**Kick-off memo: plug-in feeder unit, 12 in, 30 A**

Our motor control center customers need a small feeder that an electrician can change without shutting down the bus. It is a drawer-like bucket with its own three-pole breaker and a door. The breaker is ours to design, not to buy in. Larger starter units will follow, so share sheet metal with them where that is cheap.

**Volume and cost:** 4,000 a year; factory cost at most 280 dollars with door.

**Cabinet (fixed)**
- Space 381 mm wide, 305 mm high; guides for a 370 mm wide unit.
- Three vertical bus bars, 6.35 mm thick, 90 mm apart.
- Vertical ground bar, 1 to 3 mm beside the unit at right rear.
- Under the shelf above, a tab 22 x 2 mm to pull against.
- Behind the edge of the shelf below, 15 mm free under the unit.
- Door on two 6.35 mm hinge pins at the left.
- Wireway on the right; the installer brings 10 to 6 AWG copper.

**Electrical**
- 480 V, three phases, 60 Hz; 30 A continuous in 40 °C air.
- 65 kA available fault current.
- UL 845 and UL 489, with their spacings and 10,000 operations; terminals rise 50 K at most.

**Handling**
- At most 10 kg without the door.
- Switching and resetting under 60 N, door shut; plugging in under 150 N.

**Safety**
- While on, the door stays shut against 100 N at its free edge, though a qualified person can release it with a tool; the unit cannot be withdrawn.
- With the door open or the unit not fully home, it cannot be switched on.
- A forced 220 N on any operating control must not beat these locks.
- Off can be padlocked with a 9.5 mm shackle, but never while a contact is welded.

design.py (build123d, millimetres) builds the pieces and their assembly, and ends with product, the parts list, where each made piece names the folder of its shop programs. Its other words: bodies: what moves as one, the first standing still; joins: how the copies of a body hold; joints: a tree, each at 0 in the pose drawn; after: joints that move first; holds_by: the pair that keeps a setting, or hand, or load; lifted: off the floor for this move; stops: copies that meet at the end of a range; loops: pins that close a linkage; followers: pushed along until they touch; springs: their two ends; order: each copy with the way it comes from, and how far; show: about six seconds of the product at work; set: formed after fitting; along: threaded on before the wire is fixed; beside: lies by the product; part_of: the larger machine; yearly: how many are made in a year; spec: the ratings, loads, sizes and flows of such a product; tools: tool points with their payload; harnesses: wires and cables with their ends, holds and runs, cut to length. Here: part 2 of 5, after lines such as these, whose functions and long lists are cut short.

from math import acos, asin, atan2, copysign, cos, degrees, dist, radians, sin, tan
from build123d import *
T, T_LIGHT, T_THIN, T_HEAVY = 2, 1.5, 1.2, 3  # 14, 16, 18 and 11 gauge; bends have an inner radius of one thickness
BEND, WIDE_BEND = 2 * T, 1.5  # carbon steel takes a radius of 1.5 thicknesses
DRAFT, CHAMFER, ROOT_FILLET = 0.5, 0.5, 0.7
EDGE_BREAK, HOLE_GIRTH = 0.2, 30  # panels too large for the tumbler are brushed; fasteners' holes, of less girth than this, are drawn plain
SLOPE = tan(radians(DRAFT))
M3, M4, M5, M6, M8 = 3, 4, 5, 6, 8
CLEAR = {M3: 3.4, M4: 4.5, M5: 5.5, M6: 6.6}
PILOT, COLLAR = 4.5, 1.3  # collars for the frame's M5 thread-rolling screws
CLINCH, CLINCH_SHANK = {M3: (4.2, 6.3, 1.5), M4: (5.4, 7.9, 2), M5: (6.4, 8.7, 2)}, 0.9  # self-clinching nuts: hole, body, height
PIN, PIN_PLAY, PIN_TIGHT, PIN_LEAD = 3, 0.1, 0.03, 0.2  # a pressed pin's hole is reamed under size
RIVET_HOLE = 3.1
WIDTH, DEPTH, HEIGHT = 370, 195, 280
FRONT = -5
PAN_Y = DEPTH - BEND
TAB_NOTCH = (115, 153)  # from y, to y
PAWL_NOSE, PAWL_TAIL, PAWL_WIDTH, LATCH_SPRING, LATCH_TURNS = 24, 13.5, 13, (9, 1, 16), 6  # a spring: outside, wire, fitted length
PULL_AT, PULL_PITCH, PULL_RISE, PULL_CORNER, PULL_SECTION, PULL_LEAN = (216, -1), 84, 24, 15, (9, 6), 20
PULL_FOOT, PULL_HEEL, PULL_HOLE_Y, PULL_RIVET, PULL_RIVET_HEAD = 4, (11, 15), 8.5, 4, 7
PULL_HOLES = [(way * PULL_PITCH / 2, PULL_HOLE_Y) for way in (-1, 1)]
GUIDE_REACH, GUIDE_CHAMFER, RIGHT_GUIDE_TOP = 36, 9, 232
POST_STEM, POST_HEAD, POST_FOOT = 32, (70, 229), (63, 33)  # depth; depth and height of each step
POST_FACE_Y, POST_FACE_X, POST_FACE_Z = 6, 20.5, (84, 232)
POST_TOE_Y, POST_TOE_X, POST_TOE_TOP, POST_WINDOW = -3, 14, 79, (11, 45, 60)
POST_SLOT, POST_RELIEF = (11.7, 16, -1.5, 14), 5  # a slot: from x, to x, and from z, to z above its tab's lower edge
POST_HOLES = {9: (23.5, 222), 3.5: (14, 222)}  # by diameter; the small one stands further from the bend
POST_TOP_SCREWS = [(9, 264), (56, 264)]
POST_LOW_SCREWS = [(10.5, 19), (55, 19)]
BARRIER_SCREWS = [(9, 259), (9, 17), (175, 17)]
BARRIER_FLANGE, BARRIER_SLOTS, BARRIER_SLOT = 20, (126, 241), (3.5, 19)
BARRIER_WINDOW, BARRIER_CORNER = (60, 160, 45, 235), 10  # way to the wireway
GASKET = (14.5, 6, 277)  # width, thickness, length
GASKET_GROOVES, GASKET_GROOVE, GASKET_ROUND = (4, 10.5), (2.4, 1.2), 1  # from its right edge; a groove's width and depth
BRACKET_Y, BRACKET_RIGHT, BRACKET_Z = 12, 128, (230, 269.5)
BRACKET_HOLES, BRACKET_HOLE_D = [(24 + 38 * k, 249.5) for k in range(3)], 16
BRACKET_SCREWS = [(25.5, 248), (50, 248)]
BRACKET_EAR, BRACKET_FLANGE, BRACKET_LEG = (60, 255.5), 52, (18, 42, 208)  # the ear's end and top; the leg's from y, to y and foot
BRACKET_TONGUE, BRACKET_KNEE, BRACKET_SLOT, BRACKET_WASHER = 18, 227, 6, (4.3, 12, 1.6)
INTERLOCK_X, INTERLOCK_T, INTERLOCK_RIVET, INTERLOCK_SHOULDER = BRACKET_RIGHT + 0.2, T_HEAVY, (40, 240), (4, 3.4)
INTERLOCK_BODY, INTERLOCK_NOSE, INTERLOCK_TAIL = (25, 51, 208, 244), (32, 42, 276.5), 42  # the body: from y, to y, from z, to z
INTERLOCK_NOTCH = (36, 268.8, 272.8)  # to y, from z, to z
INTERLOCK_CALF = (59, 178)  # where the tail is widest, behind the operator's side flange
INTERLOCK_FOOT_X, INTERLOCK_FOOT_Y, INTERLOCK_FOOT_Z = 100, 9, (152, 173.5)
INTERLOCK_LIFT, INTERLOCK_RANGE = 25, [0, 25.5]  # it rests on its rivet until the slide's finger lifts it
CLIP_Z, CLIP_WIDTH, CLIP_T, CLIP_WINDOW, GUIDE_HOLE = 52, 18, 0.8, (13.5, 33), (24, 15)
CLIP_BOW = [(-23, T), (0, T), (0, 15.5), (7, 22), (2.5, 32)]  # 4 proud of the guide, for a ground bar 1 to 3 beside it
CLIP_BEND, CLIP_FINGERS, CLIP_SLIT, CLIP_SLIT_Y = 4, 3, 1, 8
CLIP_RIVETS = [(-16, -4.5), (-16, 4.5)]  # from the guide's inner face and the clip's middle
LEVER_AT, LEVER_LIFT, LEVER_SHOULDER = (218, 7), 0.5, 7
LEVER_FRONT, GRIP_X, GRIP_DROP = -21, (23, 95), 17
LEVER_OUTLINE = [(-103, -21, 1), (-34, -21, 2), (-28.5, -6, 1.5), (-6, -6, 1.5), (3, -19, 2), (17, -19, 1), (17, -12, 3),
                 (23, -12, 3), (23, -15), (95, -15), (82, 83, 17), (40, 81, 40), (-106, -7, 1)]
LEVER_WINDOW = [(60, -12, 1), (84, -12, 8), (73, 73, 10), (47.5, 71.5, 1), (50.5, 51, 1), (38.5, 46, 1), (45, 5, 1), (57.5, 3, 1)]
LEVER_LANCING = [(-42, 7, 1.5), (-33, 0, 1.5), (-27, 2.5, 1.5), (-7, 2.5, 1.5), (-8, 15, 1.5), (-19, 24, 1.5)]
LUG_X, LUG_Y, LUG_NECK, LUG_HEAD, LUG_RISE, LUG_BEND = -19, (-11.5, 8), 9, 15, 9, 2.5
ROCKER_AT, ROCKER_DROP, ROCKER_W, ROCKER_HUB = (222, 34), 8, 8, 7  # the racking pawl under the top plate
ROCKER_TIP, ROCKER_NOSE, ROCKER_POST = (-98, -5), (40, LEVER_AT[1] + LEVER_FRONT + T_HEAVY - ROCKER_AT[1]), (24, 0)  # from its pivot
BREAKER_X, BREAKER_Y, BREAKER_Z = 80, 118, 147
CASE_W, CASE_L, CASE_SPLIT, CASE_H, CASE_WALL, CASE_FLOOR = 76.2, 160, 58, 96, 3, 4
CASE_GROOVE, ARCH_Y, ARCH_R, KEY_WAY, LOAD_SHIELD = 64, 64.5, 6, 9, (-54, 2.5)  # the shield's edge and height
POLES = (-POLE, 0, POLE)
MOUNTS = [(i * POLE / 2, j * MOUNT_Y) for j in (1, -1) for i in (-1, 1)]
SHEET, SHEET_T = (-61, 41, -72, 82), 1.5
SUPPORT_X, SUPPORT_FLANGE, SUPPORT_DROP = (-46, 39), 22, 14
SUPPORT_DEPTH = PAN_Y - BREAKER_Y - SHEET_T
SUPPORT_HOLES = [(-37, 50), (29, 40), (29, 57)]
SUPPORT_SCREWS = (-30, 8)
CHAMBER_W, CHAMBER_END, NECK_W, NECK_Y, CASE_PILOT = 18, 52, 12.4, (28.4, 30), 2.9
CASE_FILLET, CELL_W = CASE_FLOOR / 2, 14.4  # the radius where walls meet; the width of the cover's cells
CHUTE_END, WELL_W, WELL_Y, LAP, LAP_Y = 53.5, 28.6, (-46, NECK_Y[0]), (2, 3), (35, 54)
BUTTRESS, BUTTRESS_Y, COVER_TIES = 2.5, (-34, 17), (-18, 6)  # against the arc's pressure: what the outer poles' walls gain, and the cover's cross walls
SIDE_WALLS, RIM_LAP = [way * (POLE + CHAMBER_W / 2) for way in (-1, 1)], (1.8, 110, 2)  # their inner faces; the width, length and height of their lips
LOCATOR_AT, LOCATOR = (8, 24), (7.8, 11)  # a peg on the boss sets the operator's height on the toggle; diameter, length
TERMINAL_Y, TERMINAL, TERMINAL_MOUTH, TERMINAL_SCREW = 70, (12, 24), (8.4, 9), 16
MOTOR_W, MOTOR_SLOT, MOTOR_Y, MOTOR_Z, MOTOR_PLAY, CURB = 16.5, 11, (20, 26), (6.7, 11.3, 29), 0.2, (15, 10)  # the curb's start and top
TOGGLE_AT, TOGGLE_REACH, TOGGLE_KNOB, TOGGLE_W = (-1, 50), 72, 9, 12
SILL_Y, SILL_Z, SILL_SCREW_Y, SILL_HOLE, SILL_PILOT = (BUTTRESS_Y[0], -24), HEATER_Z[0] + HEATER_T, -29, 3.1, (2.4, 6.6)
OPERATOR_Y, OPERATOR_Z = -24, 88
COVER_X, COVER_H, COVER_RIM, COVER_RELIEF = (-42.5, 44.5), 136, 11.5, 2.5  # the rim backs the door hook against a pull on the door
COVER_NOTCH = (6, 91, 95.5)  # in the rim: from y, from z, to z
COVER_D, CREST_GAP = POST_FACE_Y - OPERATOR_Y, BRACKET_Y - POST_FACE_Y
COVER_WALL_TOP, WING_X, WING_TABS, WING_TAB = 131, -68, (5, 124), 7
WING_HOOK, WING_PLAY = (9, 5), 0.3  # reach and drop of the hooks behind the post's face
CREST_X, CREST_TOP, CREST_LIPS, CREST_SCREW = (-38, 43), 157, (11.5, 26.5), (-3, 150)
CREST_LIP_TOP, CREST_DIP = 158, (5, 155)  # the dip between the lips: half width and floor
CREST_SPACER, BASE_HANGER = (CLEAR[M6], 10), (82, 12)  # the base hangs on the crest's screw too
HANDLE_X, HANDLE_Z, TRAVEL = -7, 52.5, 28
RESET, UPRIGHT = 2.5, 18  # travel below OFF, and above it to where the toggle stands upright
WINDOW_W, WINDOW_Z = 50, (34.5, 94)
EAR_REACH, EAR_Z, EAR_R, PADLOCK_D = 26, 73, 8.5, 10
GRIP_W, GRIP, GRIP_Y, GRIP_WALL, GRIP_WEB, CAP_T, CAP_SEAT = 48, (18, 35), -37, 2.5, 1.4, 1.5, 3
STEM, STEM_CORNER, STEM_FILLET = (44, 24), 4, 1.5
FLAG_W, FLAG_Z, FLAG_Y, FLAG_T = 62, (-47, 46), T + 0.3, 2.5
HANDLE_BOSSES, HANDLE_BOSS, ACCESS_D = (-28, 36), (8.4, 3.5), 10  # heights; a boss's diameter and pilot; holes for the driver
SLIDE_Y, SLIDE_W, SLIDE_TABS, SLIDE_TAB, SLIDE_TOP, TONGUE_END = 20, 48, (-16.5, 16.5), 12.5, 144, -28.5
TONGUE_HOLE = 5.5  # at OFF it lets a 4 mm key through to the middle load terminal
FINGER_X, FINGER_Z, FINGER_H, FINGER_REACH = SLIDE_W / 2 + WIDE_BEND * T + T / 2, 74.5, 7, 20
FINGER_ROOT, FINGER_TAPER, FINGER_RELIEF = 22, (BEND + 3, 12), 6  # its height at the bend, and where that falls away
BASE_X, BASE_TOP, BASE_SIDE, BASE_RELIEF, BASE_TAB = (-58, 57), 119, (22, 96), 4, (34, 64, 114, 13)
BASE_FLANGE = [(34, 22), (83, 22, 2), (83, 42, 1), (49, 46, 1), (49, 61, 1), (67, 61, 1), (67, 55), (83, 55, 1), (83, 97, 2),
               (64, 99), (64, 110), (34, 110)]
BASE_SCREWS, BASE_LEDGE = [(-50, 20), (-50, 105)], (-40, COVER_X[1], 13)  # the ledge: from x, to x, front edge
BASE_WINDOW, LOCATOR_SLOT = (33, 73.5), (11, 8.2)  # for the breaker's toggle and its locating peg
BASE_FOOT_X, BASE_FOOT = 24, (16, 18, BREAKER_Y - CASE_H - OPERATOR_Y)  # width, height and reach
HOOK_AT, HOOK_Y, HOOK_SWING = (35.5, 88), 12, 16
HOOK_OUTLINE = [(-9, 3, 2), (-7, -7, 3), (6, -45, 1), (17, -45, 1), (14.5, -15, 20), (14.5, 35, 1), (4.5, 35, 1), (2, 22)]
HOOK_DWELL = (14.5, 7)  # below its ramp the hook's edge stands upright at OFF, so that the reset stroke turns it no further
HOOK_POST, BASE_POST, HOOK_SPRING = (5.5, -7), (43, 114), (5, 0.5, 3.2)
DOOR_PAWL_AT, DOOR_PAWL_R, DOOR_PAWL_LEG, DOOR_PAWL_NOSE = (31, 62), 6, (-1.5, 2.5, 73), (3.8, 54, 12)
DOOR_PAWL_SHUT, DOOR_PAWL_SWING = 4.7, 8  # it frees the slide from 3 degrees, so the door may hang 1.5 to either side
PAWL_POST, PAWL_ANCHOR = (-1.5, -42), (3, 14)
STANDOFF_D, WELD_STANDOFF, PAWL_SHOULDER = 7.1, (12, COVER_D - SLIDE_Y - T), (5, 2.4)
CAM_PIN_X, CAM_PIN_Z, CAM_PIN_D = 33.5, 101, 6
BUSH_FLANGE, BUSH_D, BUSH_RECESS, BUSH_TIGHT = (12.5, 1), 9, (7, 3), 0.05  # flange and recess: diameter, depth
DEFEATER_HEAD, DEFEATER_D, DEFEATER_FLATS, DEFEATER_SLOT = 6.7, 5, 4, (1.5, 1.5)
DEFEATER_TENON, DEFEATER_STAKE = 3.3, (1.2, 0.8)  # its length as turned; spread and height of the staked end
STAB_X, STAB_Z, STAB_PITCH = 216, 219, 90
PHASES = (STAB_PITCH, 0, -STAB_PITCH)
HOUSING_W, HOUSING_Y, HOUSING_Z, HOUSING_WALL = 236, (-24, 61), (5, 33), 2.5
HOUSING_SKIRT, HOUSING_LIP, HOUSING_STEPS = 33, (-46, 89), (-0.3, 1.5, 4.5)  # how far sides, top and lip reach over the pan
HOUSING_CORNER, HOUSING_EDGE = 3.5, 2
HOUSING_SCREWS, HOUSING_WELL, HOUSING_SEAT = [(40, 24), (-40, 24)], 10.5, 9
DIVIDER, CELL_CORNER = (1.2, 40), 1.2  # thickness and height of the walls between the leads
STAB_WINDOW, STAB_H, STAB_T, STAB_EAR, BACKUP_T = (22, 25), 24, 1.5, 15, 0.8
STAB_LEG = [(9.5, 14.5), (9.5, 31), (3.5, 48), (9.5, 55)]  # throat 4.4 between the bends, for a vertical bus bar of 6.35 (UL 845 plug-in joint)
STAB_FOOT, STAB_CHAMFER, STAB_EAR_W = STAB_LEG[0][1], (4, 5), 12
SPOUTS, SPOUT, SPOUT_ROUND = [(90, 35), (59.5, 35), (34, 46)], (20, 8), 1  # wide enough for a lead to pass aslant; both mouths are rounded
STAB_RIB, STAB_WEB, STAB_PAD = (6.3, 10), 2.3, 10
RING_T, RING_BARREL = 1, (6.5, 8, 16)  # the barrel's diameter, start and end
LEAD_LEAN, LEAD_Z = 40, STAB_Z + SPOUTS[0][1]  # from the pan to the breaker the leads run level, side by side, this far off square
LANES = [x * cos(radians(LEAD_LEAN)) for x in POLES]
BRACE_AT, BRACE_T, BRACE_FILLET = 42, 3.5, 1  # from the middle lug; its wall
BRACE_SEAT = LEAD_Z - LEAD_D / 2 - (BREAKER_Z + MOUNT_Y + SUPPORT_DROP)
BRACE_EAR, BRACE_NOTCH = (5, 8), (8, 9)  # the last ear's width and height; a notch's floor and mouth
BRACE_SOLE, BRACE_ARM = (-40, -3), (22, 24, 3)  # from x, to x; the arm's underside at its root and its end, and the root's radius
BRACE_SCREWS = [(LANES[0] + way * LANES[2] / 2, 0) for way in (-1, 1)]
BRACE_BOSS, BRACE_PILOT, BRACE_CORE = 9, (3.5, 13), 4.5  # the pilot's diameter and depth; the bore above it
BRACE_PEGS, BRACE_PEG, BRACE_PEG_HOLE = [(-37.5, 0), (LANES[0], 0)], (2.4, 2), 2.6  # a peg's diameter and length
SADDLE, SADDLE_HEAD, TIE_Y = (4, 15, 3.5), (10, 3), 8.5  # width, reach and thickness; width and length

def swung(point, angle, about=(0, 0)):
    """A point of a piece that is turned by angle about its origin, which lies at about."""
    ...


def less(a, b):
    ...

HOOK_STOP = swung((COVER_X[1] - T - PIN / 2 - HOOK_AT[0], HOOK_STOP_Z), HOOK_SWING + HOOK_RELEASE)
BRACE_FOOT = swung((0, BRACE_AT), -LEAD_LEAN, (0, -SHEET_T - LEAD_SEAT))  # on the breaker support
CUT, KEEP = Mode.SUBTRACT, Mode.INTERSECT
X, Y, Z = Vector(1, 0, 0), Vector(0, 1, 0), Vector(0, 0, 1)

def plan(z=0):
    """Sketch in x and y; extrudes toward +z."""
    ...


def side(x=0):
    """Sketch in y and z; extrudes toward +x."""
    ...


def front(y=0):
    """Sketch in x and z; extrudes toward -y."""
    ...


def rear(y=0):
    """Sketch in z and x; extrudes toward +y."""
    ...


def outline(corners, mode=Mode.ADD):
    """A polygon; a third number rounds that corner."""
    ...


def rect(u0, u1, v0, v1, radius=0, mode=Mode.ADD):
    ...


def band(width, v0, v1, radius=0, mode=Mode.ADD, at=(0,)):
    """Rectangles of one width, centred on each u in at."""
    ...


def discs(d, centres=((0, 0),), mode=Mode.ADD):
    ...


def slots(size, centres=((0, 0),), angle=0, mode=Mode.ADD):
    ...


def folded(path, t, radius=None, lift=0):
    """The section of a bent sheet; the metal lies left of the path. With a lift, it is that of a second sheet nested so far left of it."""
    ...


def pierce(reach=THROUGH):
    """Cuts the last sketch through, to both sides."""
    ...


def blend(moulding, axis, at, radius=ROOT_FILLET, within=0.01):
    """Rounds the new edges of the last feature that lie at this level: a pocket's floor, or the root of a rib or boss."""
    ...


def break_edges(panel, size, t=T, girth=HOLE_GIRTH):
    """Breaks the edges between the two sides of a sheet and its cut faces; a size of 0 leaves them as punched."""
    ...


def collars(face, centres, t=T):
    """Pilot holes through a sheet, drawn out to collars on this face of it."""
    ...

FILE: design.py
def make_left_post():
    top, face_z0, face_z1 = HEIGHT - BEND, *POST_FACE_Z
    toe, face = POST_TOE_Y + BEND, POST_FACE_Y + BEND
    with BuildPart() as post:
        with BuildSketch(side(T)):
            outline([(toe, BEND), (POST_FOOT[0], BEND, 2), (*POST_FOOT, 2), (POST_STEM, POST_FOOT[1], 2), (POST_STEM, POST_HEAD[1], 2),
                     (*POST_HEAD, 2), (POST_HEAD[0], top, 2), (0, top, 2), (0, face_z1 + POST_RELIEF), (face, face_z1 + POST_RELIEF),
                     (face, POST_TOE_TOP), (toe, POST_TOE_TOP)])
            # The reliefs at both ends of the face's bend have round ends
            for z0, z1 in ((face_z1, face_z1 + POST_RELIEF), (POST_TOE_TOP, face_z0)):
                discs(z1 - z0, [(face, (z0 + z1) / 2)], CUT)
            discs(CLEAR[M5], BRACKET_SCREWS, CUT)
            for d, centre in POST_HOLES.items():
                discs(d, [centre], CUT)
        extrude(amount=T)
        collars(side(2 * T), POST_TOP_SCREWS + POST_LOW_SCREWS)
        for y, x, z0, z1 in ((POST_FACE_Y, POST_FACE_X, face_z0, face_z1), (POST_TOE_Y, POST_TOE_X, BEND, POST_TOE_TOP)):
            with BuildSketch(plan(z0)):
                folded([(T, y + BEND + 1), (T, y), (x, y)], T)
            extrude(amount=z1 - z0)
        # Slots for the operator's hooks
        with BuildSketch(front(POST_FACE_Y)):
            for z in WING_TABS:
                rect(*POST_SLOT[:2], *[OPERATOR_Z + z + edge for edge in POST_SLOT[2:]])
        pierce(T)
        with BuildSketch(front(POST_TOE_Y)):
            rect(0, *POST_WINDOW)
        pierce(BEND)
    return post.part


def make_side_barrier(edge_break=EDGE_BREAK):
    with BuildPart() as barrier:
        with BuildSketch(plan(BEND)):
            folded([(-BARRIER_FLANGE, FRONT), (0, FRONT), (0, PAN_Y - 1)], T_THIN)
        extrude(amount=HEIGHT - 2 * BEND)
        # Tab that stands in the top plate's notch
        with BuildSketch(side()):
            rect(TAB_NOTCH[0] + 1, TAB_NOTCH[1] - 1, HEIGHT - 3 * BEND, HEIGHT - 0.5, 1.5)
        extrude(amount=-T_THIN)
        with BuildSketch(side(-T_THIN)):
            discs(PILOT + T_THIN, BARRIER_SCREWS)
        extrude(amount=-COLLAR)
        with BuildSketch(side()):
            discs(PILOT, BARRIER_SCREWS)
            rect(*BARRIER_WINDOW, BARRIER_CORNER)
        pierce(BEND)
        with BuildSketch(front(FRONT)):
            with Locations(*[(-GASKET[0] - 0.5, z) for z in BARRIER_SLOTS]):
                Rectangle(*BARRIER_SLOT)
        pierce(T_THIN)
        break_edges(barrier, edge_break, T_THIN)
    return barrier.part


def make_gasket():
    """A foam profile with three ribs."""
    (width, t, length), (groove, depth), r = GASKET, GASKET_GROOVE, GASKET_ROUND
    grooves = [corner for x in GASKET_GROOVES for corner in ((groove / 2 - x, -t, r), (-x, depth - t, r), (-groove / 2 - x, -t, r))]
    with BuildPart() as gasket:
        with BuildSketch():
            outline([(0, 0), (0, -t, r), *grooves, (-width, -t, r), (-width, 0)])
        extrude(amount=length / 2, both=True)
    return gasket.part


def make_upper_bracket():
    (z0, z1), face = BRACKET_Z, BREAKER_Y - CASE_H - T
    tongues = [(BREAKER_X + x, BREAKER_Z + z) for x, z in MOUNTS[:2]]
    with BuildPart() as bracket:
        with BuildSketch(plan(z0)):
            folded([(2 * T, BRACKET_EAR[0]), (2 * T, BRACKET_Y), (BRACKET_RIGHT, BRACKET_Y), (BRACKET_RIGHT, BRACKET_FLANGE)], T)
        extrude(amount=z1 - z0)
        # The leg on which the interlock bar slides
        with BuildSketch(side(BRACKET_RIGHT)):
            rect(*BRACKET_LEG, z1 - 5, 2)
        extrude(amount=-T)
        with BuildSketch(side(BRACKET_RIGHT)):
            discs(RIVET_HOLE, [INTERLOCK_RIVET])
        pierce(T)
        with BuildSketch(side(2 * T)):
            rect(BRACKET_Y + 2 * BEND, DEPTH, BRACKET_EAR[1], HEIGHT, 2)
        pierce(T)
        collars(side(3 * T), BRACKET_SCREWS)
        collars(rear(BRACKET_Y + T), [(OPERATOR_Z + CREST_SCREW[1], BREAKER_X + CREST_SCREW[0])])
        # Two tongues lie under the breaker's upper screws, and take the push and pull on the handle
        for x, z in tongues:
            with BuildSketch(side(x)):
                folded([(BRACKET_Y, z0 + 1), (BRACKET_Y, BRACKET_KNEE), (face, BRACKET_KNEE + BRACKET_Y - face), (face, z - BRACKET_TONGUE / 2)], T)
            extrude(amount=BRACKET_TONGUE / 2, both=True)
        with BuildSketch(front(BRACKET_Y)):
            discs(BRACKET_HOLE_D, BRACKET_HOLES)
            slots((BRACKET_SLOT, CLEAR[M4]), tongues)
        pierce()
    return bracket.part


def make_interlock_bar():
    """Rises with the handle behind the racking lever's tip, so that the unit can't be racked under load.
    While the lever is open, the racking pawl lies in its notch, so that the breaker can't be switched on."""
    (y0, y1, z0, z1), (nose0, nose1, tip) = INTERLOCK_BODY, INTERLOCK_NOSE
    finger_x, finger_z = BREAKER_X + FINGER_X, OPERATOR_Z + FINGER_Z
    (sole, instep), heel = INTERLOCK_FOOT_Z, INTERLOCK_FOOT_Y + (1 + WIDE_BEND) * INTERLOCK_T
    t, slot, stroke = INTERLOCK_T, INTERLOCK_SHOULDER[0] + 0.3, INTERLOCK_RANGE[1]
    with BuildPart() as bar:
        with BuildSketch(side(INTERLOCK_X)):
            outline([(heel, sole), (y1, sole, 8), (*INTERLOCK_CALF, 15), (y1, z0 - 5, 15), (y1, z1, 2), (nose1, z1 + 3, 2), (nose1, tip, 1), (nose0, tip, 1),
                     (nose0, z1, 1), (y0, z1 - 1, 1), (y0, z0, 1), (INTERLOCK_TAIL, z0, 4), (INTERLOCK_TAIL, instep, 4), (heel, instep)])
            slots((stroke + INTERLOCK_SHOULDER[0], slot), [less(INTERLOCK_RIVET, (0, stroke / 2))], 90, CUT)
            rect(y0, *INTERLOCK_NOTCH, 0.5, CUT)
        extrude(amount=t)
        # Foot with a fork astride the slide's finger
        with BuildSketch(plan(sole)):
            folded([(INTERLOCK_FOOT_X, INTERLOCK_FOOT_Y), (INTERLOCK_X + t, INTERLOCK_FOOT_Y), (INTERLOCK_X + t, heel + 1)], t, WIDE_BEND * t)
        extrude(amount=instep - sole)
        with BuildSketch(front(INTERLOCK_FOOT_Y)):
            band(T + 1, sole - 1, finger_z + FINGER_H / 2 + TRAVEL - INTERLOCK_LIFT, 0.5, at=[finger_x])
        pierce(t)
    return bar.part


def make_breaker_support():
    with BuildPart() as support:
        with BuildSketch(side(SUPPORT_X[0])):
            folded([(SUPPORT_DEPTH, -SUPPORT_FLANGE), (SUPPORT_DEPTH, 0), (0, 0), (0, -SUPPORT_FLANGE)], T)
        extrude(amount=SUPPORT_X[1] - SUPPORT_X[0])
        with BuildSketch(plan()):
            discs(8, SUPPORT_HOLES)
            # For the lead brace, which stands on the upper support
            for d, centres in ((CLEAR[M4], BRACE_SCREWS), (BRACE_PEG_HOLE, BRACE_PEGS)):
                discs(d, [swung(at, -LEAD_LEAN, BRACE_FOOT) for at in centres])
        pierce(T)
        with BuildSketch(front()):
            discs(CLINCH[M4][0], [(x, -SUPPORT_DROP) for x, _ in MOUNTS[:2]])
        pierce(T)
        collars(front(SUPPORT_DEPTH - T), [(x, -SUPPORT_DROP) for x in SUPPORT_SCREWS])
    return support.part


def make_insulating_sheet():
    with BuildPart() as sheet:
        with BuildSketch():
            rect(*SHEET, 1)
            discs(CLEAR[M4], MOUNTS, CUT)
        extrude(amount=SHEET_T)
    return sheet.part


def make_racking_lever():
    x0, x1 = GRIP_X
    with BuildPart() as lever:
        with BuildSketch():
            outline(LEVER_OUTLINE)
            outline(LEVER_WINDOW, CUT)
            outline(LEVER_LANCING, CUT)
            discs(LEVER_SHOULDER + 0.2, mode=CUT)
        extrude(amount=T_HEAVY)
        with BuildSketch(side(x0)):
            folded([(LEVER_FRONT + 2 * T_HEAVY, T_HEAVY), (LEVER_FRONT, T_HEAVY), (LEVER_FRONT, -GRIP_DROP)], T_HEAVY)
        extrude(amount=x1 - x0)
        with BuildSketch(front(LEVER_FRONT)):
            for x, way in ((x0, 1), (x1, -1)):
                outline([(x, -8), (x + way * 4, -11), (x + way * 4, -GRIP_DROP), (x, -GRIP_DROP)])
        pierce(T_HEAVY)
        # Two T-shaped lugs straddle a tab, 22 wide and 2 thick, under the cabinet's shelf
        with BuildSketch(side(LUG_X)):
            folded([(LUG_Y[0], LUG_RISE), (LUG_Y[0], 0), (LUG_Y[1], 0), (LUG_Y[1], LUG_RISE)], T_HEAVY, LUG_BEND)
        extrude(amount=LUG_NECK / 2, both=True)
        for y in (LUG_Y[0] + T_HEAVY, LUG_Y[1]):
            with BuildSketch(front(y)):
                band(LUG_HEAD, T_HEAVY + LUG_BEND, LUG_RISE, at=[LUG_X])
            extrude(amount=T_HEAVY)
    return lever.part


def make_racking_pawl():
    """The shut lever's grip presses its nose; once the lever is four degrees open, its spring has swung its tip into the interlock bar's notch.
    The tip rides on the top edge of the upper bracket's flange, which keeps it level with the notch."""
    (tip_x, tip_y), (nose_x, nose_y), half, r = ROCKER_TIP, ROCKER_NOSE, ROCKER_W / 2, ROCKER_HUB
    with BuildPart() as pawl:
        with BuildSketch():
            outline([(tip_x, tip_y, 1), (tip_x, tip_y - ROCKER_W, 1), (-4 * r, tip_y - ROCKER_W, 20), (2 * r, -half, 20), (nose_x - half, -half, half),
                     (nose_x - half, nose_y, half), (nose_x + half, nose_y, half), (nose_x + half, r, r), (-r, r, r), (-4 * r, tip_y, 20)])
            discs(PAWL_SHOULDER[0] + 2 * PIN_PLAY, mode=CUT)
            discs(PIN, [ROCKER_POST], CUT)
        extrude(amount=-T)
    return pawl.part


def make_pull_handle(drilled=True):
    half, (wide, thick), (heel_w, heel_y) = PULL_PITCH / 2, PULL_SECTION, PULL_HEEL
    leaning = Plane.XZ.rotated((PULL_LEAN, 0, 0))
    with BuildPart() as pull:
        with BuildSketch():
            for x in (-half, half):
                outline([(x - wide / 2 - 0.4, -thick / 2), (x + wide / 2 + 0.4, -thick / 2), (x + heel_w / 2, heel_y, 4), (x - heel_w / 2, heel_y, 4)])
        extrude(amount=PULL_FOOT)
        split(bisect_by=leaning, keep=Keep.BOTTOM)
        with BuildLine(leaning) as bow:
            FilletPolyline((-half, -wide), (-half, PULL_RISE), (half, PULL_RISE), (half, -wide), radius=PULL_CORNER)
        with BuildSketch(Plane(bow.line @ 0, x_dir=(1, 0, 0), z_dir=bow.line % 0)):
            Ellipse(wide / 2, thick / 2)
        sweep(path=bow.line)
        split(bisect_by=Plane.XY)
        if drilled:
            with BuildSketch():
                discs(PULL_RIVET + PIN_PLAY, PULL_HOLES)
            pierce(PULL_FOOT)
    return pull.part


def make_latch_pawl():
    with BuildPart() as pawl:
        with BuildSketch(front()):
            rect(-PAWL_TAIL, PAWL_NOSE, -PAWL_WIDTH / 2, PAWL_WIDTH / 2, 1)
            discs(M6, mode=CUT)
        extrude(amount=-T_HEAVY)
    return pawl.part


def ground_leaf(section):
    """A leaf of the ground contact, slit into fingers and holed for its rivets."""
    pitch = (CLIP_WIDTH + CLIP_SLIT) / CLIP_FINGERS
    with BuildPart() as leaf:
        extrude(section, CLIP_WIDTH / 2, both=True)
        with BuildSketch(side()):
            slots((2 * (GUIDE_REACH - CLIP_SLIT_Y), CLIP_SLIT), [(GUIDE_REACH, (k - CLIP_FINGERS / 2) * pitch) for k in range(1, CLIP_FINGERS)])
        pierce()
        with BuildSketch(front(T)):
            discs(RIVET_HOLE, CLIP_RIVETS)
        pierce(T)
    return leaf.part


def make_ground_clip():
    """Riveted to the back of the pan, so that only its bow stands in the ground bar's track; its leg rests against the guide."""
    with BuildSketch() as section:
        folded(CLIP_BOW, CLIP_T, CLIP_BEND)
    return ground_leaf(section.sketch)


def make_ground_spring():
    """Lies inside the ground clip, and presses its bow on the bar."""
    (x0, y0), (x1, y1) = CLIP_BOW[-2:]
    with BuildSketch() as section:
        folded(CLIP_BOW[:-1] + [((x0 + x1) / 2, (y0 + y1) / 2)], CLIP_T, CLIP_BEND, CLIP_T)
    return ground_leaf(section.sketch)

# ---- Handle operator
def make_operator_cover():
    (x0, x1), (z0, z1), (reach, drop), (dip, floor) = COVER_X, WINDOW_Z, WING_HOOK, CREST_DIP
    back, brow, barb = COVER_D - T, COVER_H - BEND, COVER_D + T + WING_PLAY
    with BuildPart() as cover:
        # Face, side walls and the wing with its two tabs
        with BuildSketch():
            folded([(WING_X, barb + 1), (WING_X, back), (x0, back), (x0, 0), (x1, 0), (x1, COVER_RIM)], T)
        extrude(amount=COVER_WALL_TOP)
        with BuildSketch(front()):
            for low, high in ((-BEND, WING_TABS[0]), (WING_TABS[0] + WING_TAB, WING_TABS[1])):
                rect(WING_X - BEND, WING_X + BEND, low, high, T if low > 0 else 0)
        pierce()
        with BuildSketch(side(x1)):
            rect(COVER_NOTCH[0], 2 * COVER_RIM, *COVER_NOTCH[1:], 1)
        pierce(T)
        # The tabs hook down behind the post's face
        with BuildSketch(side(WING_X)):
            for z in WING_TABS:
                outline([(barb, z + WING_TAB), (barb, z - drop, 1.5), (barb + reach, z - drop, 3), (barb + reach, z + WING_TAB, 3)])
        extrude(amount=T)
        with BuildSketch(front()):
            rect(x0 + BEND, x1 - BEND, 0, brow)
        extrude(amount=-T)
        # Round-ended reliefs where the step's bend meets those of the walls
        with BuildSketch(front()):
            slots((2 * BEND + COVER_RELIEF, COVER_RELIEF), [(x, brow - COVER_RELIEF / 2) for x in COVER_X])
        pierce(COVER_RIM)
        # Step and crest, with two lips that bear on the upper bracket
        with BuildSketch(side(x0)):
            folded([(back, COVER_H + 5), (back, COVER_H), (0, COVER_H), (0, brow)], T)
        extrude(amount=x1 - x0)
        with BuildSketch(plan(COVER_H - T)):
            for x, inner in zip(COVER_X, CREST_X):
                outline([(x, BEND), (inner, back - BEND), (inner, COVER_D), (x, COVER_D)])
        extrude(amount=10, mode=CUT)
        with BuildSketch(front(back)):
            outline([(CREST_X[0], COVER_H + T), (CREST_X[1], COVER_H + T), (CREST_X[1], CREST_TOP, 8), (CREST_X[0], CREST_TOP, 8)])
            slots((2 * BEND + T, T), [(way * x, CREST_LIP_TOP) for way in (-1, 1) for x in (CREST_LIPS[0] - T / 2, CREST_LIPS[1] + T / 2)], 90, CUT)
            for way in (-1, 1):
                rect(way * CREST_LIPS[0], way * CREST_LIPS[1], CREST_LIP_TOP - BEND, CREST_LIP_TOP, mode=CUT)
            outline([(-dip - BEND, floor + BEND), (-dip, floor, BEND), (dip, floor, BEND), (dip + BEND, floor + BEND)], CUT)
        extrude(amount=-T)
        for x in (CREST_LIPS[0], -CREST_LIPS[1]):
            with BuildSketch(side(x)):
                folded([(COVER_D + CREST_GAP, CREST_LIP_TOP), (back, CREST_LIP_TOP), (back, CREST_SCREW[1])], T)
            extrude(amount=CREST_LIPS[1] - CREST_LIPS[0])
        with BuildSketch(plan(COVER_H)):
            band(SLIDE_TAB + 0.5, SLIDE_Y - 0.2, SLIDE_Y + T + 0.2, at=SLIDE_TABS)
        pierce(T)
        with BuildSketch(front()):
            band(WINDOW_W + 2 * BEND + 0.6, z0, z1, T / 2, at=[HANDLE_X])
            discs(BUSH_D, [HOOK_AT])
            discs(CREST_SPACER[0], [CREST_SCREW])  # wide, as the breaker's peg places the operator
            discs(CLEAR[M4], BASE_SCREWS)
        pierce()
        # Padlock ears, bent forward out of the window
        for way in (-1, 1):
            x = HANDLE_X + way * WINDOW_W / 2
            with BuildSketch(plan(z0 + T)):
                folded([(x + way * (BEND + 1), T), (x, T), (x, -T)][::way], T)
            extrude(amount=z1 - z0 - 2 * T)
            with BuildSketch(side(x)):
                outline([(-T, z0 + T), (-T, z1 - T), (-EAR_REACH, EAR_Z + 6.5, EAR_R), (-EAR_REACH, EAR_Z - 4, EAR_R)])
                discs(PADLOCK_D, [(EAR_R - EAR_REACH, EAR_Z)], CUT)
            extrude(amount=way * T)
            with BuildSketch(side(x)):
                slots((2 * PADLOCK_D, PADLOCK_D), [(0, EAR_Z)])
            extrude(amount=way * BEND, mode=CUT)
    return cover.part


def make_operator_base():
    (x0, x1), (z0, z1) = BASE_X, BASE_SIDE
    tab_y0, tab_y1, tab_top, tab_reach = BASE_TAB
    leg_x, leg_z = swung((DOOR_PAWL_LEG[1], 0), DOOR_PAWL_SWING, DOOR_PAWL_AT)
    screw_x, (root, tip), (foot_w, foot_z, foot_y) = CREST_SCREW[0], BASE_HANGER, BASE_FOOT
    hanger = [(screw_x + root / 2, BASE_TOP, 6), (screw_x + tip / 2, CREST_DIP[1], 6), (screw_x - tip / 2, CREST_DIP[1], 6), (screw_x - root / 2, BASE_TOP, 6)]
    with BuildPart() as base:
        with BuildSketch(front(COVER_D)):
            outline([(x0, BEND, 2), (x1 - BEND, BEND, 1), (x1 - BEND, z1), (COVER_X[1] + 4, z1, 1), (COVER_X[1] + 4, BASE_TOP, 2), *hanger, (x0, BASE_TOP, 2)])
            band(TOGGLE_W + 4, *BASE_WINDOW, 2, CUT)
            slots(LOCATOR_SLOT, [(LOCATOR_AT[0], BREAKER_Z + LOCATOR_AT[1] - OPERATOR_Z)], mode=CUT)
            band(T + 2, FINGER_Z - FINGER_H / 2 - RESET - 1, FINGER_Z - FINGER_H / 2 + FINGER_ROOT - TONGUE_END, 1.5, CUT, [FINGER_X])
            discs(CLINCH[M4][0], BASE_SCREWS, CUT)
            discs(CREST_SPACER[0], [CREST_SCREW], CUT)
            discs(ACCESS_D, [(HANDLE_X, HANDLE_Z + z) for z in HANDLE_BOSSES], CUT)
            discs(PIN, [BASE_POST, PAWL_ANCHOR], CUT)
            discs(STANDOFF_D + PIN_PLAY, [DOOR_PAWL_AT], CUT)
            band(foot_w + 2 * BEND, foot_z - BEND - T_HEAVY, foot_z + foot_y - COVER_D - 1.5, T, CUT, [BASE_FOOT_X])
            discs(BASE_RELIEF, [(x1 - BEND, z0 - BASE_RELIEF / 2)], CUT)
        extrude(amount=-T)
        # A foot bears on the breaker's face, and sets how deep its toggle stands in the slide
        with BuildSketch(side(BASE_FOOT_X)):
            folded([(foot_y, foot_z), (COVER_D, foot_z), (COVER_D, foot_z - 2 * BEND)], T)
        extrude(amount=foot_w / 2, both=True)
        # Side flange beside the breaker, with a tab turned in under the upper bracket
        with BuildSketch(plan(z0)):
            folded([(x1 - BEND - 1, COVER_D), (x1, COVER_D), (x1, COVER_D + BEND + 1)], T)
        extrude(amount=z1 - z0)
        with BuildSketch(side(x1)):
            outline(BASE_FLANGE)
        extrude(amount=-T)
        with BuildSketch(front(tab_y1)):
            folded([(x1, tab_top - BEND - 1), (x1, tab_top), (x1 - tab_reach, tab_top)], T)
        extrude(amount=tab_y1 - tab_y0)
        # Lower flange, which guides the slide's tongue and stops the door pawl's leg both ways
        with BuildSketch(side(BASE_LEDGE[0])):
            folded([(BASE_LEDGE[2], 0), (COVER_D + T, 0), (COVER_D + T, BEND + 1)], T)
        extrude(amount=BASE_LEDGE[1] - BASE_LEDGE[0])
        with BuildSketch(plan()):
            band(SLIDE_TAB + 0.5, SLIDE_Y - 0.2, SLIDE_Y + T + 0.2)
            rect(DOOR_PAWL_AT[0] + DOOR_PAWL_LEG[0], leg_x + leg_z * tan(radians(DOOR_PAWL_SWING)), SLIDE_Y - 0.2, SLIDE_Y + T + 0.2)
        pierce(T)
    return base.part


def make_slide():
    shoulder = COVER_H - T - TRAVEL
    knob_z = BREAKER_Z + TOGGLE_AT[0] - UPRIGHT - OPERATOR_Z
    nose_w, nose_drop, nose_h = DOOR_PAWL_NOSE
    notch, sole = DOOR_PAWL_AT[1] - nose_drop, FINGER_Z - FINGER_H / 2
    with BuildPart() as slide:
        with BuildSketch(front()):
            band(SLIDE_W, T + RESET, shoulder, 1)
            rect(SLIDE_W / 2 - nose_w, SLIDE_W, notch - 1, notch + nose_h + RESET + 0.5, 0.5, CUT)  # notch for the door pawl
            band(SLIDE_TAB, shoulder - 10, SLIDE_TOP, 3, at=SLIDE_TABS)
            band(SLIDE_TAB, TONGUE_END, 10, 3)
            discs(TONGUE_HOLE, [(0, BREAKER_Z - TERMINAL_Y - OPERATOR_Z)], CUT)
            band(TOGGLE_W + 2, knob_z - TOGGLE_KNOB / 2 - 0.3, knob_z + TOGGLE_KNOB / 2 + 0.3, 0.8, CUT)
            discs(CLEAR[M4], [(HANDLE_X, HANDLE_Z + z) for z in HANDLE_BOSSES], CUT)
            discs(FINGER_RELIEF, [(SLIDE_W / 2, z) for z in (sole - FINGER_RELIEF / 2, sole + FINGER_ROOT + FINGER_RELIEF / 2)], CUT)
        extrude(amount=-T)
        # The finger carries the interlock bar, and takes the whole push on the handle when the bar is blocked
        with BuildSketch(plan(sole)):
            folded([(SLIDE_W / 2 - 1, 0), (FINGER_X + T / 2, 0), (FINGER_X + T / 2, FINGER_REACH)], T, WIDE_BEND * T)
        extrude(amount=FINGER_ROOT)
        with BuildSketch(side(FINGER_X)):
            outline([(FINGER_TAPER[0], sole + FINGER_ROOT), (FINGER_TAPER[1], sole + FINGER_H, 1), (FINGER_REACH, sole + FINGER_H),
                     (FINGER_REACH, sole + FINGER_ROOT)])
        pierce(T)
        chamfer(slide.edges().filter_by(Axis.X).group_by(Axis.Y)[-1], 2)
    return slide.part


def make_handle():
    cam = (CAM_PIN_X - HANDLE_X, CAM_PIN_Z - HANDLE_Z)
    back, stem_end, cam_end = FLAG_Y + FLAG_T, GRIP_Y + GRIP[0] / 2, HOOK_Y + T + 0.5
    with BuildPart() as handle:
        with BuildSketch(front(back)):
            band(FLAG_W, *FLAG_Z, 2)
            rect(FLAG_W / 2 - 10, cam[0] + 4, cam[1] - 5, cam[1] + 4, 2)
            outline([(FLAG_W / 2, cam[1] - 18), (cam[0] - 1, cam[1]), (FLAG_W / 2 - 10, cam[1])])  # a gusset, clear of the defeater's bush
        extrude(amount=FLAG_T)
        # The mould parts down the middle: flag, stem and grip fall away to both sides
        with BuildSketch():
            outline([(0, FLAG_Y), swung((-FLAG_W, 0), -DRAFT, (0, FLAG_Y)), (0, -FLAG_W), swung((FLAG_W, 0), DRAFT, (0, FLAG_Y))])
        pierce()
        with BuildSketch(front(back)):
            edge = STEM[1] / 2 - STEM[0] / 2 * SLOPE
            corners = (STEM[0] / 2, -edge, STEM_CORNER), (STEM[0] / 2, edge, STEM_CORNER), (0, STEM[1] / 2, 0)
            outline([(way * x, way * z, r) for way in (1, -1) for x, z, r in corners])
        extrude(amount=back - GRIP_Y, taper=1)
        blend(handle, Axis.Y, FLAG_Y + STEM[0] * 0.3 * SLOPE, STEM_FILLET, STEM[0] * SLOPE / 4)
        with BuildSketch(side()):
            slots(GRIP[::-1], [(GRIP_Y, 0)], 90)
        extrude(amount=GRIP_W / 2, both=True, taper=DRAFT)
        # The grip is cored from both ends and capped; the stem is cored from behind
        for way in (-1, 1):
            with BuildSketch(side(way * GRIP_W / 2)):
                slots((GRIP[1] - 2 * GRIP_WALL, GRIP[0] - 2 * GRIP_WALL), [(GRIP_Y, 0)], 90)
            extrude(amount=-way * (GRIP_W - GRIP_WEB) / 2, taper=DRAFT, mode=CUT)
            blend(handle, Axis.X, way * GRIP_WEB / 2)
            with BuildSketch(side(way * GRIP_W / 2)):
                slots((GRIP[1] - GRIP_WALL, GRIP[0] - GRIP_WALL), [(GRIP_Y, 0)], 90)
            extrude(amount=-way * CAP_SEAT, mode=CUT)
        with BuildSketch(front(back)):
            RectangleRounded(STEM[0] - 2 * GRIP_WALL, STEM[1] - 2 * GRIP_WALL, STEM_CORNER - GRIP_WALL)
        extrude(amount=back - stem_end, taper=1, mode=CUT)
        blend(handle, Axis.Y, stem_end)
        with BuildSketch(front(back)):
            discs(HANDLE_BOSS[0], [(0, z) for z in HANDLE_BOSSES])
        extrude(amount=back - SLIDE_Y, taper=DRAFT)
        blend(handle, Axis.Y, back)
        with BuildSketch(front(SLIDE_Y)):
            discs(HANDLE_BOSS[1], [(0, z) for z in HANDLE_BOSSES])
        extrude(amount=SLIDE_Y - back + 0.3 * FLAG_T, taper=DRAFT, mode=CUT)
        # Cam pin for the door hook
        with BuildSketch(front(back)):
            discs(CAM_PIN_D, [cam])
        extrude(amount=back - cam_end)
        blend(handle, Axis.Y, back)
        with BuildSketch(front(cam_end)):
            discs(GRIP_WALL, [cam])
        extrude(amount=cam_end - back, taper=DRAFT, mode=CUT)
    return handle.part


def make_handle_cap():
    size = [outer - GRIP_WALL + 0.08 for outer in GRIP[::-1]]  # the shear joint's further 0.5 melts away in the weld
    with BuildPart() as cap:
        with BuildSketch(side()):
            slots(size, angle=90)
        extrude(amount=-CAP_SEAT)
        chamfer(cap.edges().group_by(Axis.X)[0], CHAMFER)
        with BuildSketch(side(-CAP_SEAT)):
            slots([outer - 2 * CAP_T for outer in size], angle=90)
            discs(CAP_T, mode=CUT)  # pip for the gate
        extrude(amount=CAP_SEAT - CAP_T, taper=1, mode=CUT)
    return cap.part


def make_door_hook():
    dwell = [(*swung((CAM_PIN_X + CAM_PIN_D / 2 - HOOK_AT[0], z), HOOK_SWING), 2) for z in HOOK_DWELL]
    with BuildPart() as hook:
        with BuildSketch(front()):
            outline(HOOK_OUTLINE + dwell)
            discs(PIN, [HOOK_POST, HOOK_STOP], CUT)
        extrude(amount=-T)
        with BuildSketch(front()):
            discs(DEFEATER_D)
            Rectangle(DEFEATER_FLATS + PIN_PLAY, DEFEATER_D, rotation=HOOK_SWING, mode=KEEP)
        pierce(T)
    return hook.part


def make_door_pawl():
    """Its nose locks the slide at OFF, until the closing door's finger pushes its leg aside."""
    r, (left, right, leg_l), (nose_w, nose_drop, nose_h) = DOOR_PAWL_R, DOOR_PAWL_LEG, DOOR_PAWL_NOSE
    with BuildPart() as pawl:
        with BuildSketch(front()):
            outline([(-r, r, 5.5), (r, r, 5.5), (r, nose_h - nose_drop, 20), (right, -nose_drop - 3, 10), (right, -leg_l, 1.5), (left, -leg_l, 1.5),
                     (left, -nose_drop, 2), (-r - nose_w, -nose_drop, 0.5), (-r - nose_w, 2 - nose_drop, 1), (-r, nose_h - nose_drop, 1)])
            discs(PAWL_SHOULDER[0] + 2 * PIN_PLAY, mode=CUT)
            discs(PIN, [PAWL_POST], CUT)
        extrude(amount=-T)
    return pawl.part


def make_defeater_bush():
    outer, bore, flange, recess = (BUSH_D + BUSH_TIGHT) / 2, DEFEATER_D / 2, BUSH_FLANGE[0] / 2, BUSH_RECESS[0] / 2
    face, seat, end = -BUSH_FLANGE[1], BUSH_RECESS[1] - BUSH_FLANGE[1], HOOK_Y - 2 * PIN_PLAY
    with BuildPart() as bush:
        with BuildSketch():
            outline([(recess, face), (flange - CHAMFER, face), (flange, face + CHAMFER), (flange, 0), (outer, 0), (outer, end - CHAMFER),
                     (outer - CHAMFER, end), (bore, end), (bore, seat), (recess, seat)])
        revolve(axis=Axis.Y)
    return bush.part


def make_defeater(staked=True):
    head, shank, (spread, height) = DEFEATER_HEAD / 2, (DEFEATER_D - PIN_PLAY) / 2, DEFEATER_STAKE
    face, seat = -BUSH_FLANGE[1], BUSH_RECESS[1] - BUSH_FLANGE[1]
    with BuildPart() as defeater:
        with BuildSketch():
            outline([(0, face), (head - CHAMFER, face), (head, face + CHAMFER), (head, seat), (shank, seat), (shank, HOOK_Y), (0, HOOK_Y)])
        revolve(axis=Axis.Y)
        with BuildSketch(front(face)):
            Rectangle(DEFEATER_SLOT[0], BUSH_D)
        pierce(DEFEATER_SLOT[1])
        # A tenon with two flats turns the hook; its end is staked over it
        for y, more, length in [(HOOK_Y, 0, T), (HOOK_Y + T, spread, height)] if staked else [(HOOK_Y, 0, DEFEATER_TENON)]:
            with BuildSketch(front(y)):
                discs(2 * shank + more)
                Rectangle(DEFEATER_FLATS + more, BUSH_D, mode=KEEP)
            extrude(amount=-length)
    return defeater.part


# ---- Stabs
def make_stab_housing():
    w, (y0, y1), (z0, z1) = HOUSING_WALL, HOUSING_Y, HOUSING_Z
    pocket_w, pocket_h = STAB_WINDOW[0] + 2 * w, STAB_WINDOW[1] + 2 * w
    (wall, channel), outer = DIVIDER, STAB_PITCH - pocket_w / 2
    with BuildPart() as housing:
        with BuildSketch(plan(z0)):
            band(HOUSING_W, y0, y1, HOUSING_CORNER)
        extrude(amount=z1 - z0, taper=1)
        fillet(housing.edges().group_by(Axis.Z)[-1], HOUSING_EDGE)
        # The hollow leaves a pocket for each stab, walls between the leads, and the screw bosses
        with BuildSketch(plan(z0)) as hollow:
            band(HOUSING_W - 2 * w, y0 + w, y1 - w)
            band(pocket_w, -pocket_h / 2, pocket_h / 2, mode=CUT, at=PHASES)
            rect(outer, outer + wall, 0, y1, mode=CUT)
            rect(-pocket_w / 2, wall - pocket_w / 2, 0, channel, mode=CUT)
            rect(-pocket_w / 2, outer, channel, channel + wall, mode=CUT)
            fillet(hollow.vertices(), CELL_CORNER)
            discs(HOUSING_WELL + 2 * T, HOUSING_SCREWS, CUT)
        extrude(amount=z1 - z0 - w, taper=DRAFT, mode=CUT)
        blend(housing, Axis.Z, z1 - w)
        # Skirt, and the lip that lies in the top plate's notch
        with BuildSketch(plan(z0)):
            outline([(-HOUSING_W / 2, HOUSING_SKIRT), (HOUSING_W / 2, HOUSING_SKIRT), (HOUSING_W / 2, y1, HOUSING_CORNER), (-HOUSING_W / 2, y1, HOUSING_CORNER)])
            band(HOUSING_W - 2 * w, y0, y1 - w, CELL_CORNER, CUT)
        extrude(amount=-HOUSING_STEPS[2] - z0, taper=1)
        with BuildSketch(front()):
            band(2 * HOUSING_W, -HOUSING_STEPS[1], -z1)
            rect(*HOUSING_LIP, 0, -z1, mode=CUT)
        pierce()
        with BuildSketch(side()):
            rect(y0, y1 - w, -z1, -HOUSING_STEPS[0])
        pierce()
        # Windows for the stabs, and notches for their floating ears and their terminals' barrels
        with BuildSketch(plan(z1)):
            band(STAB_WINDOW[0], -STAB_WINDOW[1] / 2, STAB_WINDOW[1] / 2, 1, at=PHASES)
        extrude(amount=-z1, taper=-DRAFT, mode=CUT)
        with BuildSketch(plan(STAB_FOOT + STAB_T + 0.2)):
            band(STAB_WINDOW[0] - 4, -STAB_EAR - 1, STAB_EAR + 1, at=PHASES)
        extrude(amount=-STAB_FOOT, taper=-DRAFT, mode=CUT)
        with BuildSketch(plan(STAB_FOOT + STAB_T + RING_BARREL[0] + 1)):
            band(RING_BARREL[0] + 1.4, 0, STAB_EAR + 1, at=PHASES)
        extrude(amount=-STAB_FOOT, taper=-DRAFT, mode=CUT)
        with BuildSketch(plan(z1)):
            discs(HOUSING_WELL, HOUSING_SCREWS)
        extrude(amount=HOUSING_SEAT - z1, taper=DRAFT, mode=CUT)
        with BuildSketch():
            discs(CLEAR[M5], HOUSING_SCREWS)
        pierce()
    return housing.part


def make_stab_base():
    w, top, (screw_x, screw_y) = HOUSING_WALL, HOUSING_Z[0], HOUSING_SCREWS[0]
    width, y0, y1 = HOUSING_W - 2 * w - 1, HOUSING_Y[0] + 1, HOUSING_Y[1] - w - 1.5
    ribs = [x + way * STAB_RIB[0] for x in PHASES for way in (-1, 1)]
    with BuildPart() as base:
        with BuildSketch(plan(top)):
            band(width, y0, y1, 3)
        extrude(amount=-top, taper=1)
        # Webs on the underside tie the stabs' ribs to the rim and the screws
        with BuildSketch() as cells:
            band(width - 2 * w, y0 + w, y1 - w)
            for y in (-STAB_RIB[1], 0, STAB_RIB[1]):
                band(width, y - STAB_WEB / 2, y + STAB_WEB / 2, mode=CUT)
            band(STAB_WEB, -STAB_RIB[1], STAB_RIB[1], mode=CUT, at=ribs)
            band(STAB_WEB, y0, y1, mode=CUT, at=ribs[2:4])
            band(STAB_WEB, y0, screw_y, mode=CUT, at=(-screw_x, screw_x))
            band(2 * screw_x, screw_y - STAB_WEB / 2, screw_y + STAB_WEB / 2, mode=CUT)
            band(STAB_PAD, screw_y - STAB_PAD / 2, screw_y + STAB_PAD / 2, mode=CUT, at=(-screw_x, screw_x))
            fillet(cells.vertices(), CELL_CORNER)
        extrude(amount=top - w, mode=CUT)
        blend(base, Axis.Z, top - w)
        # Ribs on both faces pass the stabs' push to the pan; spouts lead the wires through it
        with BuildSketch(plan(top)):
            band(w, -STAB_RIB[1], STAB_RIB[1], at=ribs)
        extrude(amount=STAB_FOOT - BACKUP_T - top, taper=DRAFT)
        blend(base, Axis.Z, top)
        with BuildSketch(plan(top - w)):
            slots((SPOUT[0] + 4, SPOUT[1] + 4), SPOUTS)
        extrude(amount=-6, taper=1)
        blend(base, Axis.Z, top - w)
        with BuildSketch(plan(top)):
            slots(SPOUT, SPOUTS)
        extrude(amount=-10, taper=1, mode=CUT)
        mouths = base.edges(Select.LAST).group_by(Axis.Z)
        fillet(mouths[0] + mouths[-1], SPOUT_ROUND)
        with BuildSketch():
            discs(CLEAR[M5], HOUSING_SCREWS)
        pierce()
    return base.part


def make_stab_clip():
    (throat_x, throat_z), (tip_x, tip_z) = STAB_LEG[2:]
    across_tip, along_tip = STAB_CHAMFER
    with BuildPart() as clip:
        with BuildSketch(front()):
            folded([(-x, z) for x, z in STAB_LEG[::-1]] + STAB_LEG, STAB_T, 4 * BACKUP_T - STAB_T)
        extrude(amount=STAB_H / 2, both=True)
        # The flared tips have their corners clipped
        for leg in (-1, 1):
            with BuildSketch(Plane((leg * tip_x, 0, tip_z), Y, Y.cross(Vector(leg * (tip_x - throat_x), 0, tip_z - throat_z)))):
                for way in (-1, 1):
                    outline([(way * STAB_H / 2, -along_tip), (way * STAB_H / 2, along_tip), (way * (STAB_H / 2 - 2 * across_tip), along_tip)])
            pierce(T)
        with BuildSketch(plan(STAB_FOOT)):
            band(STAB_EAR_W, -STAB_EAR, STAB_EAR, 1)
        extrude(amount=STAB_T)
        with BuildSketch(plan(STAB_FOOT)):
            discs(4.1)
        pierce(STAB_T)
    return clip.part


def make_backup_spring():
    (x0, z0), (x1, z1) = STAB_LEG[1:3]
    leg = STAB_LEG[:2] + [(x0 + (x1 - x0) * 0.93, z0 + (z1 - z0) * 0.93)]
    with BuildPart() as spring:
        with BuildSketch(front()):
            folded(leg[::-1] + [(-x, z) for x, z in leg], BACKUP_T, 4 * BACKUP_T)
        extrude(amount=STAB_H / 2, both=True)
        with BuildSketch(plan(STAB_FOOT)):
            discs(4.1)
        pierce(STAB_T)
    return spring.part


def make_lead_brace():
    """Holds the three line leads apart and off the steel against the forces of a fault, and keeps the stabs' float from the lugs."""
    (ear, rise), (floor, mouth), (width, reach, t) = BRACE_EAR, BRACE_NOTCH, SADDLE
    (heel, toe), (root, tip, radius) = BRACE_SOLE, BRACE_ARM
    end, top = LANES[2] + mouth / 2 + ear, BRACE_SEAT + rise
    notches = [corner for x in LANES for corner in (
        (x - mouth / 2, top, CHAMFER), (x - floor / 2, BRACE_SEAT, BRACE_FILLET), (x + floor / 2, BRACE_SEAT, BRACE_FILLET), (x + mouth / 2, top, CHAMFER))]
    with BuildPart() as brace:
        # A wall with two screw bosses, thickest on the parting face
        with BuildSketch(plan(BRACE_SEAT)) as wall:
            rect(heel, end, -BRACE_T / 2, BRACE_T / 2)
            discs(BRACE_BOSS, BRACE_SCREWS)
            fillet(wall.vertices().filter_by(lambda corner: abs(corner.Y) > BRACE_T / 4), BRACE_FILLET)
        for height in (rise, -BRACE_SEAT):
            extrude(wall.sketch, height, taper=DRAFT)
        with BuildSketch(front()) as face:
            outline([(end, top), (end, tip), (toe + root * SLOPE, root, radius), (toe, 0), (heel, 0), (heel, top), *notches])
        extrude(face.sketch, BRACE_BOSS, both=True, mode=KEEP)
        # Behind each notch the lead is tied to a saddle, whose head keeps the tie on
        with BuildSketch(plan(BRACE_SEAT)) as saddles:
            band(width, 0, reach, at=LANES)
            band(SADDLE_HEAD[0], reach - SADDLE_HEAD[1], reach, at=LANES)
            fillet(saddles.vertices(), BRACE_FILLET)
        extrude(saddles.sketch, -t, taper=1)
        fillet(brace.edges(Select.LAST).filter_by_position(Axis.Y, 0, BRACE_T / 2).filter_by_position(Axis.Z, 0, BRACE_SEAT - 1), BRACE_FILLET)
        # Two pegs locate it on the support, and the bosses are cored from above
        with BuildSketch() as pegs:
            discs(BRACE_PEG[0], BRACE_PEGS)
        extrude(pegs.sketch, -BRACE_PEG[1], taper=1)
        chamfer(brace.edges().group_by(Axis.Z)[0], CHAMFER)
        with BuildSketch() as pilots:
            discs(BRACE_PILOT[0], BRACE_SCREWS)
        extrude(pilots.sketch, BRACE_PILOT[1], taper=DRAFT, mode=CUT)
        with BuildSketch(plan(top)) as cores:
            discs(BRACE_CORE, BRACE_SCREWS)
        extrude(cores.sketch, BRACE_PILOT[1] - top, taper=DRAFT, mode=CUT)
    return brace.part


# ---- Breaker case
def rim_laps(play=0):
    width, length, _ = RIM_LAP
    band(width + 2 * play, -length / 2 - 3 * play, length / 2 + 3 * play, at=[x + copysign(width / 2, x) for x in SIDE_WALLS])


def case_outline():
    RectangleRounded(CASE_W, CASE_L, 1.5)
    with GridLocations(CASE_W, 2 * CASE_GROOVE, 2, 2):
        Rectangle(2.5, 3, mode=CUT)


def draft_core(core):
    """Gives a core of the case's moulds its draft, away from the parting."""
    drafted = []
    for solid in core.solids():
        walls = [face for face in solid.faces() if abs(face.normal_at().Z) < SLOPE]
        drafted.append(solid.draft(walls, plan(CASE_SPLIT), copysign(DRAFT, solid.center().Z - CASE_SPLIT)))
    add(drafted, mode=Mode.REPLACE)


def round_core(core, radius):
    """Rounds a core's outer edges, which form the case's inside corners."""
    fillet([edge for edge in core.part.edges() if abs(edge.center().Z - CASE_SPLIT) > radius and not edge.is_interior], radius)


def pocket(width, y0, y1, floor, sides=ROOT_FILLET, ends=ROOT_FILLET):
    """A room from the base's rim down; one radius runs along the sides of its floor, the other round its ends."""
    with BuildPart() as core:
        with BuildSketch(plan(CASE_SPLIT)):
            band(width, y0, y1)
        extrude(amount=floor - CASE_SPLIT)
        draft_core(core)
        if sides == ends:
            round_core(core, sides)
        else:
            fillet(core.edges().filter_by(Axis.Y).group_by(Axis.Z)[0], sides)
            if ends:
                faces = core.faces().sort_by(Axis.Y)
                fillet([edge for face in (faces[0], faces[-1]) for edge in face.edges().sort_by(Axis.Z)[:-1]], ends)
    return core.part

def pole_chambers():
    """With the mechanism's well in the middle one. A sill for the trip units and a curb for the slot motors stay standing."""
    with BuildPart() as core:
        for y0, y1, floor in ((-CHAMBER_END, WELL_Y[1], SILL_Z), (-CHAMBER_END, SILL_Y[0], CASE_FLOOR), (SILL_Y[1], CURB[0], CASE_FLOOR)):
            with BuildSketch(plan(CASE_SPLIT)):
                band(CHAMBER_W, -CHAMBER_END, BUTTRESS_Y[0], at=POLES)
                band(CHAMBER_W - 2 * BUTTRESS, BUTTRESS_Y[0], MOTOR_Y[1], at=POLES)
                band(WELL_W, *WELL_Y)
                band(CASE_W, y0, y1, mode=KEEP)
            extrude(amount=floor - CASE_SPLIT)
        draft_core(core)
        round_core(core, CASE_FILLET)
    return core.part
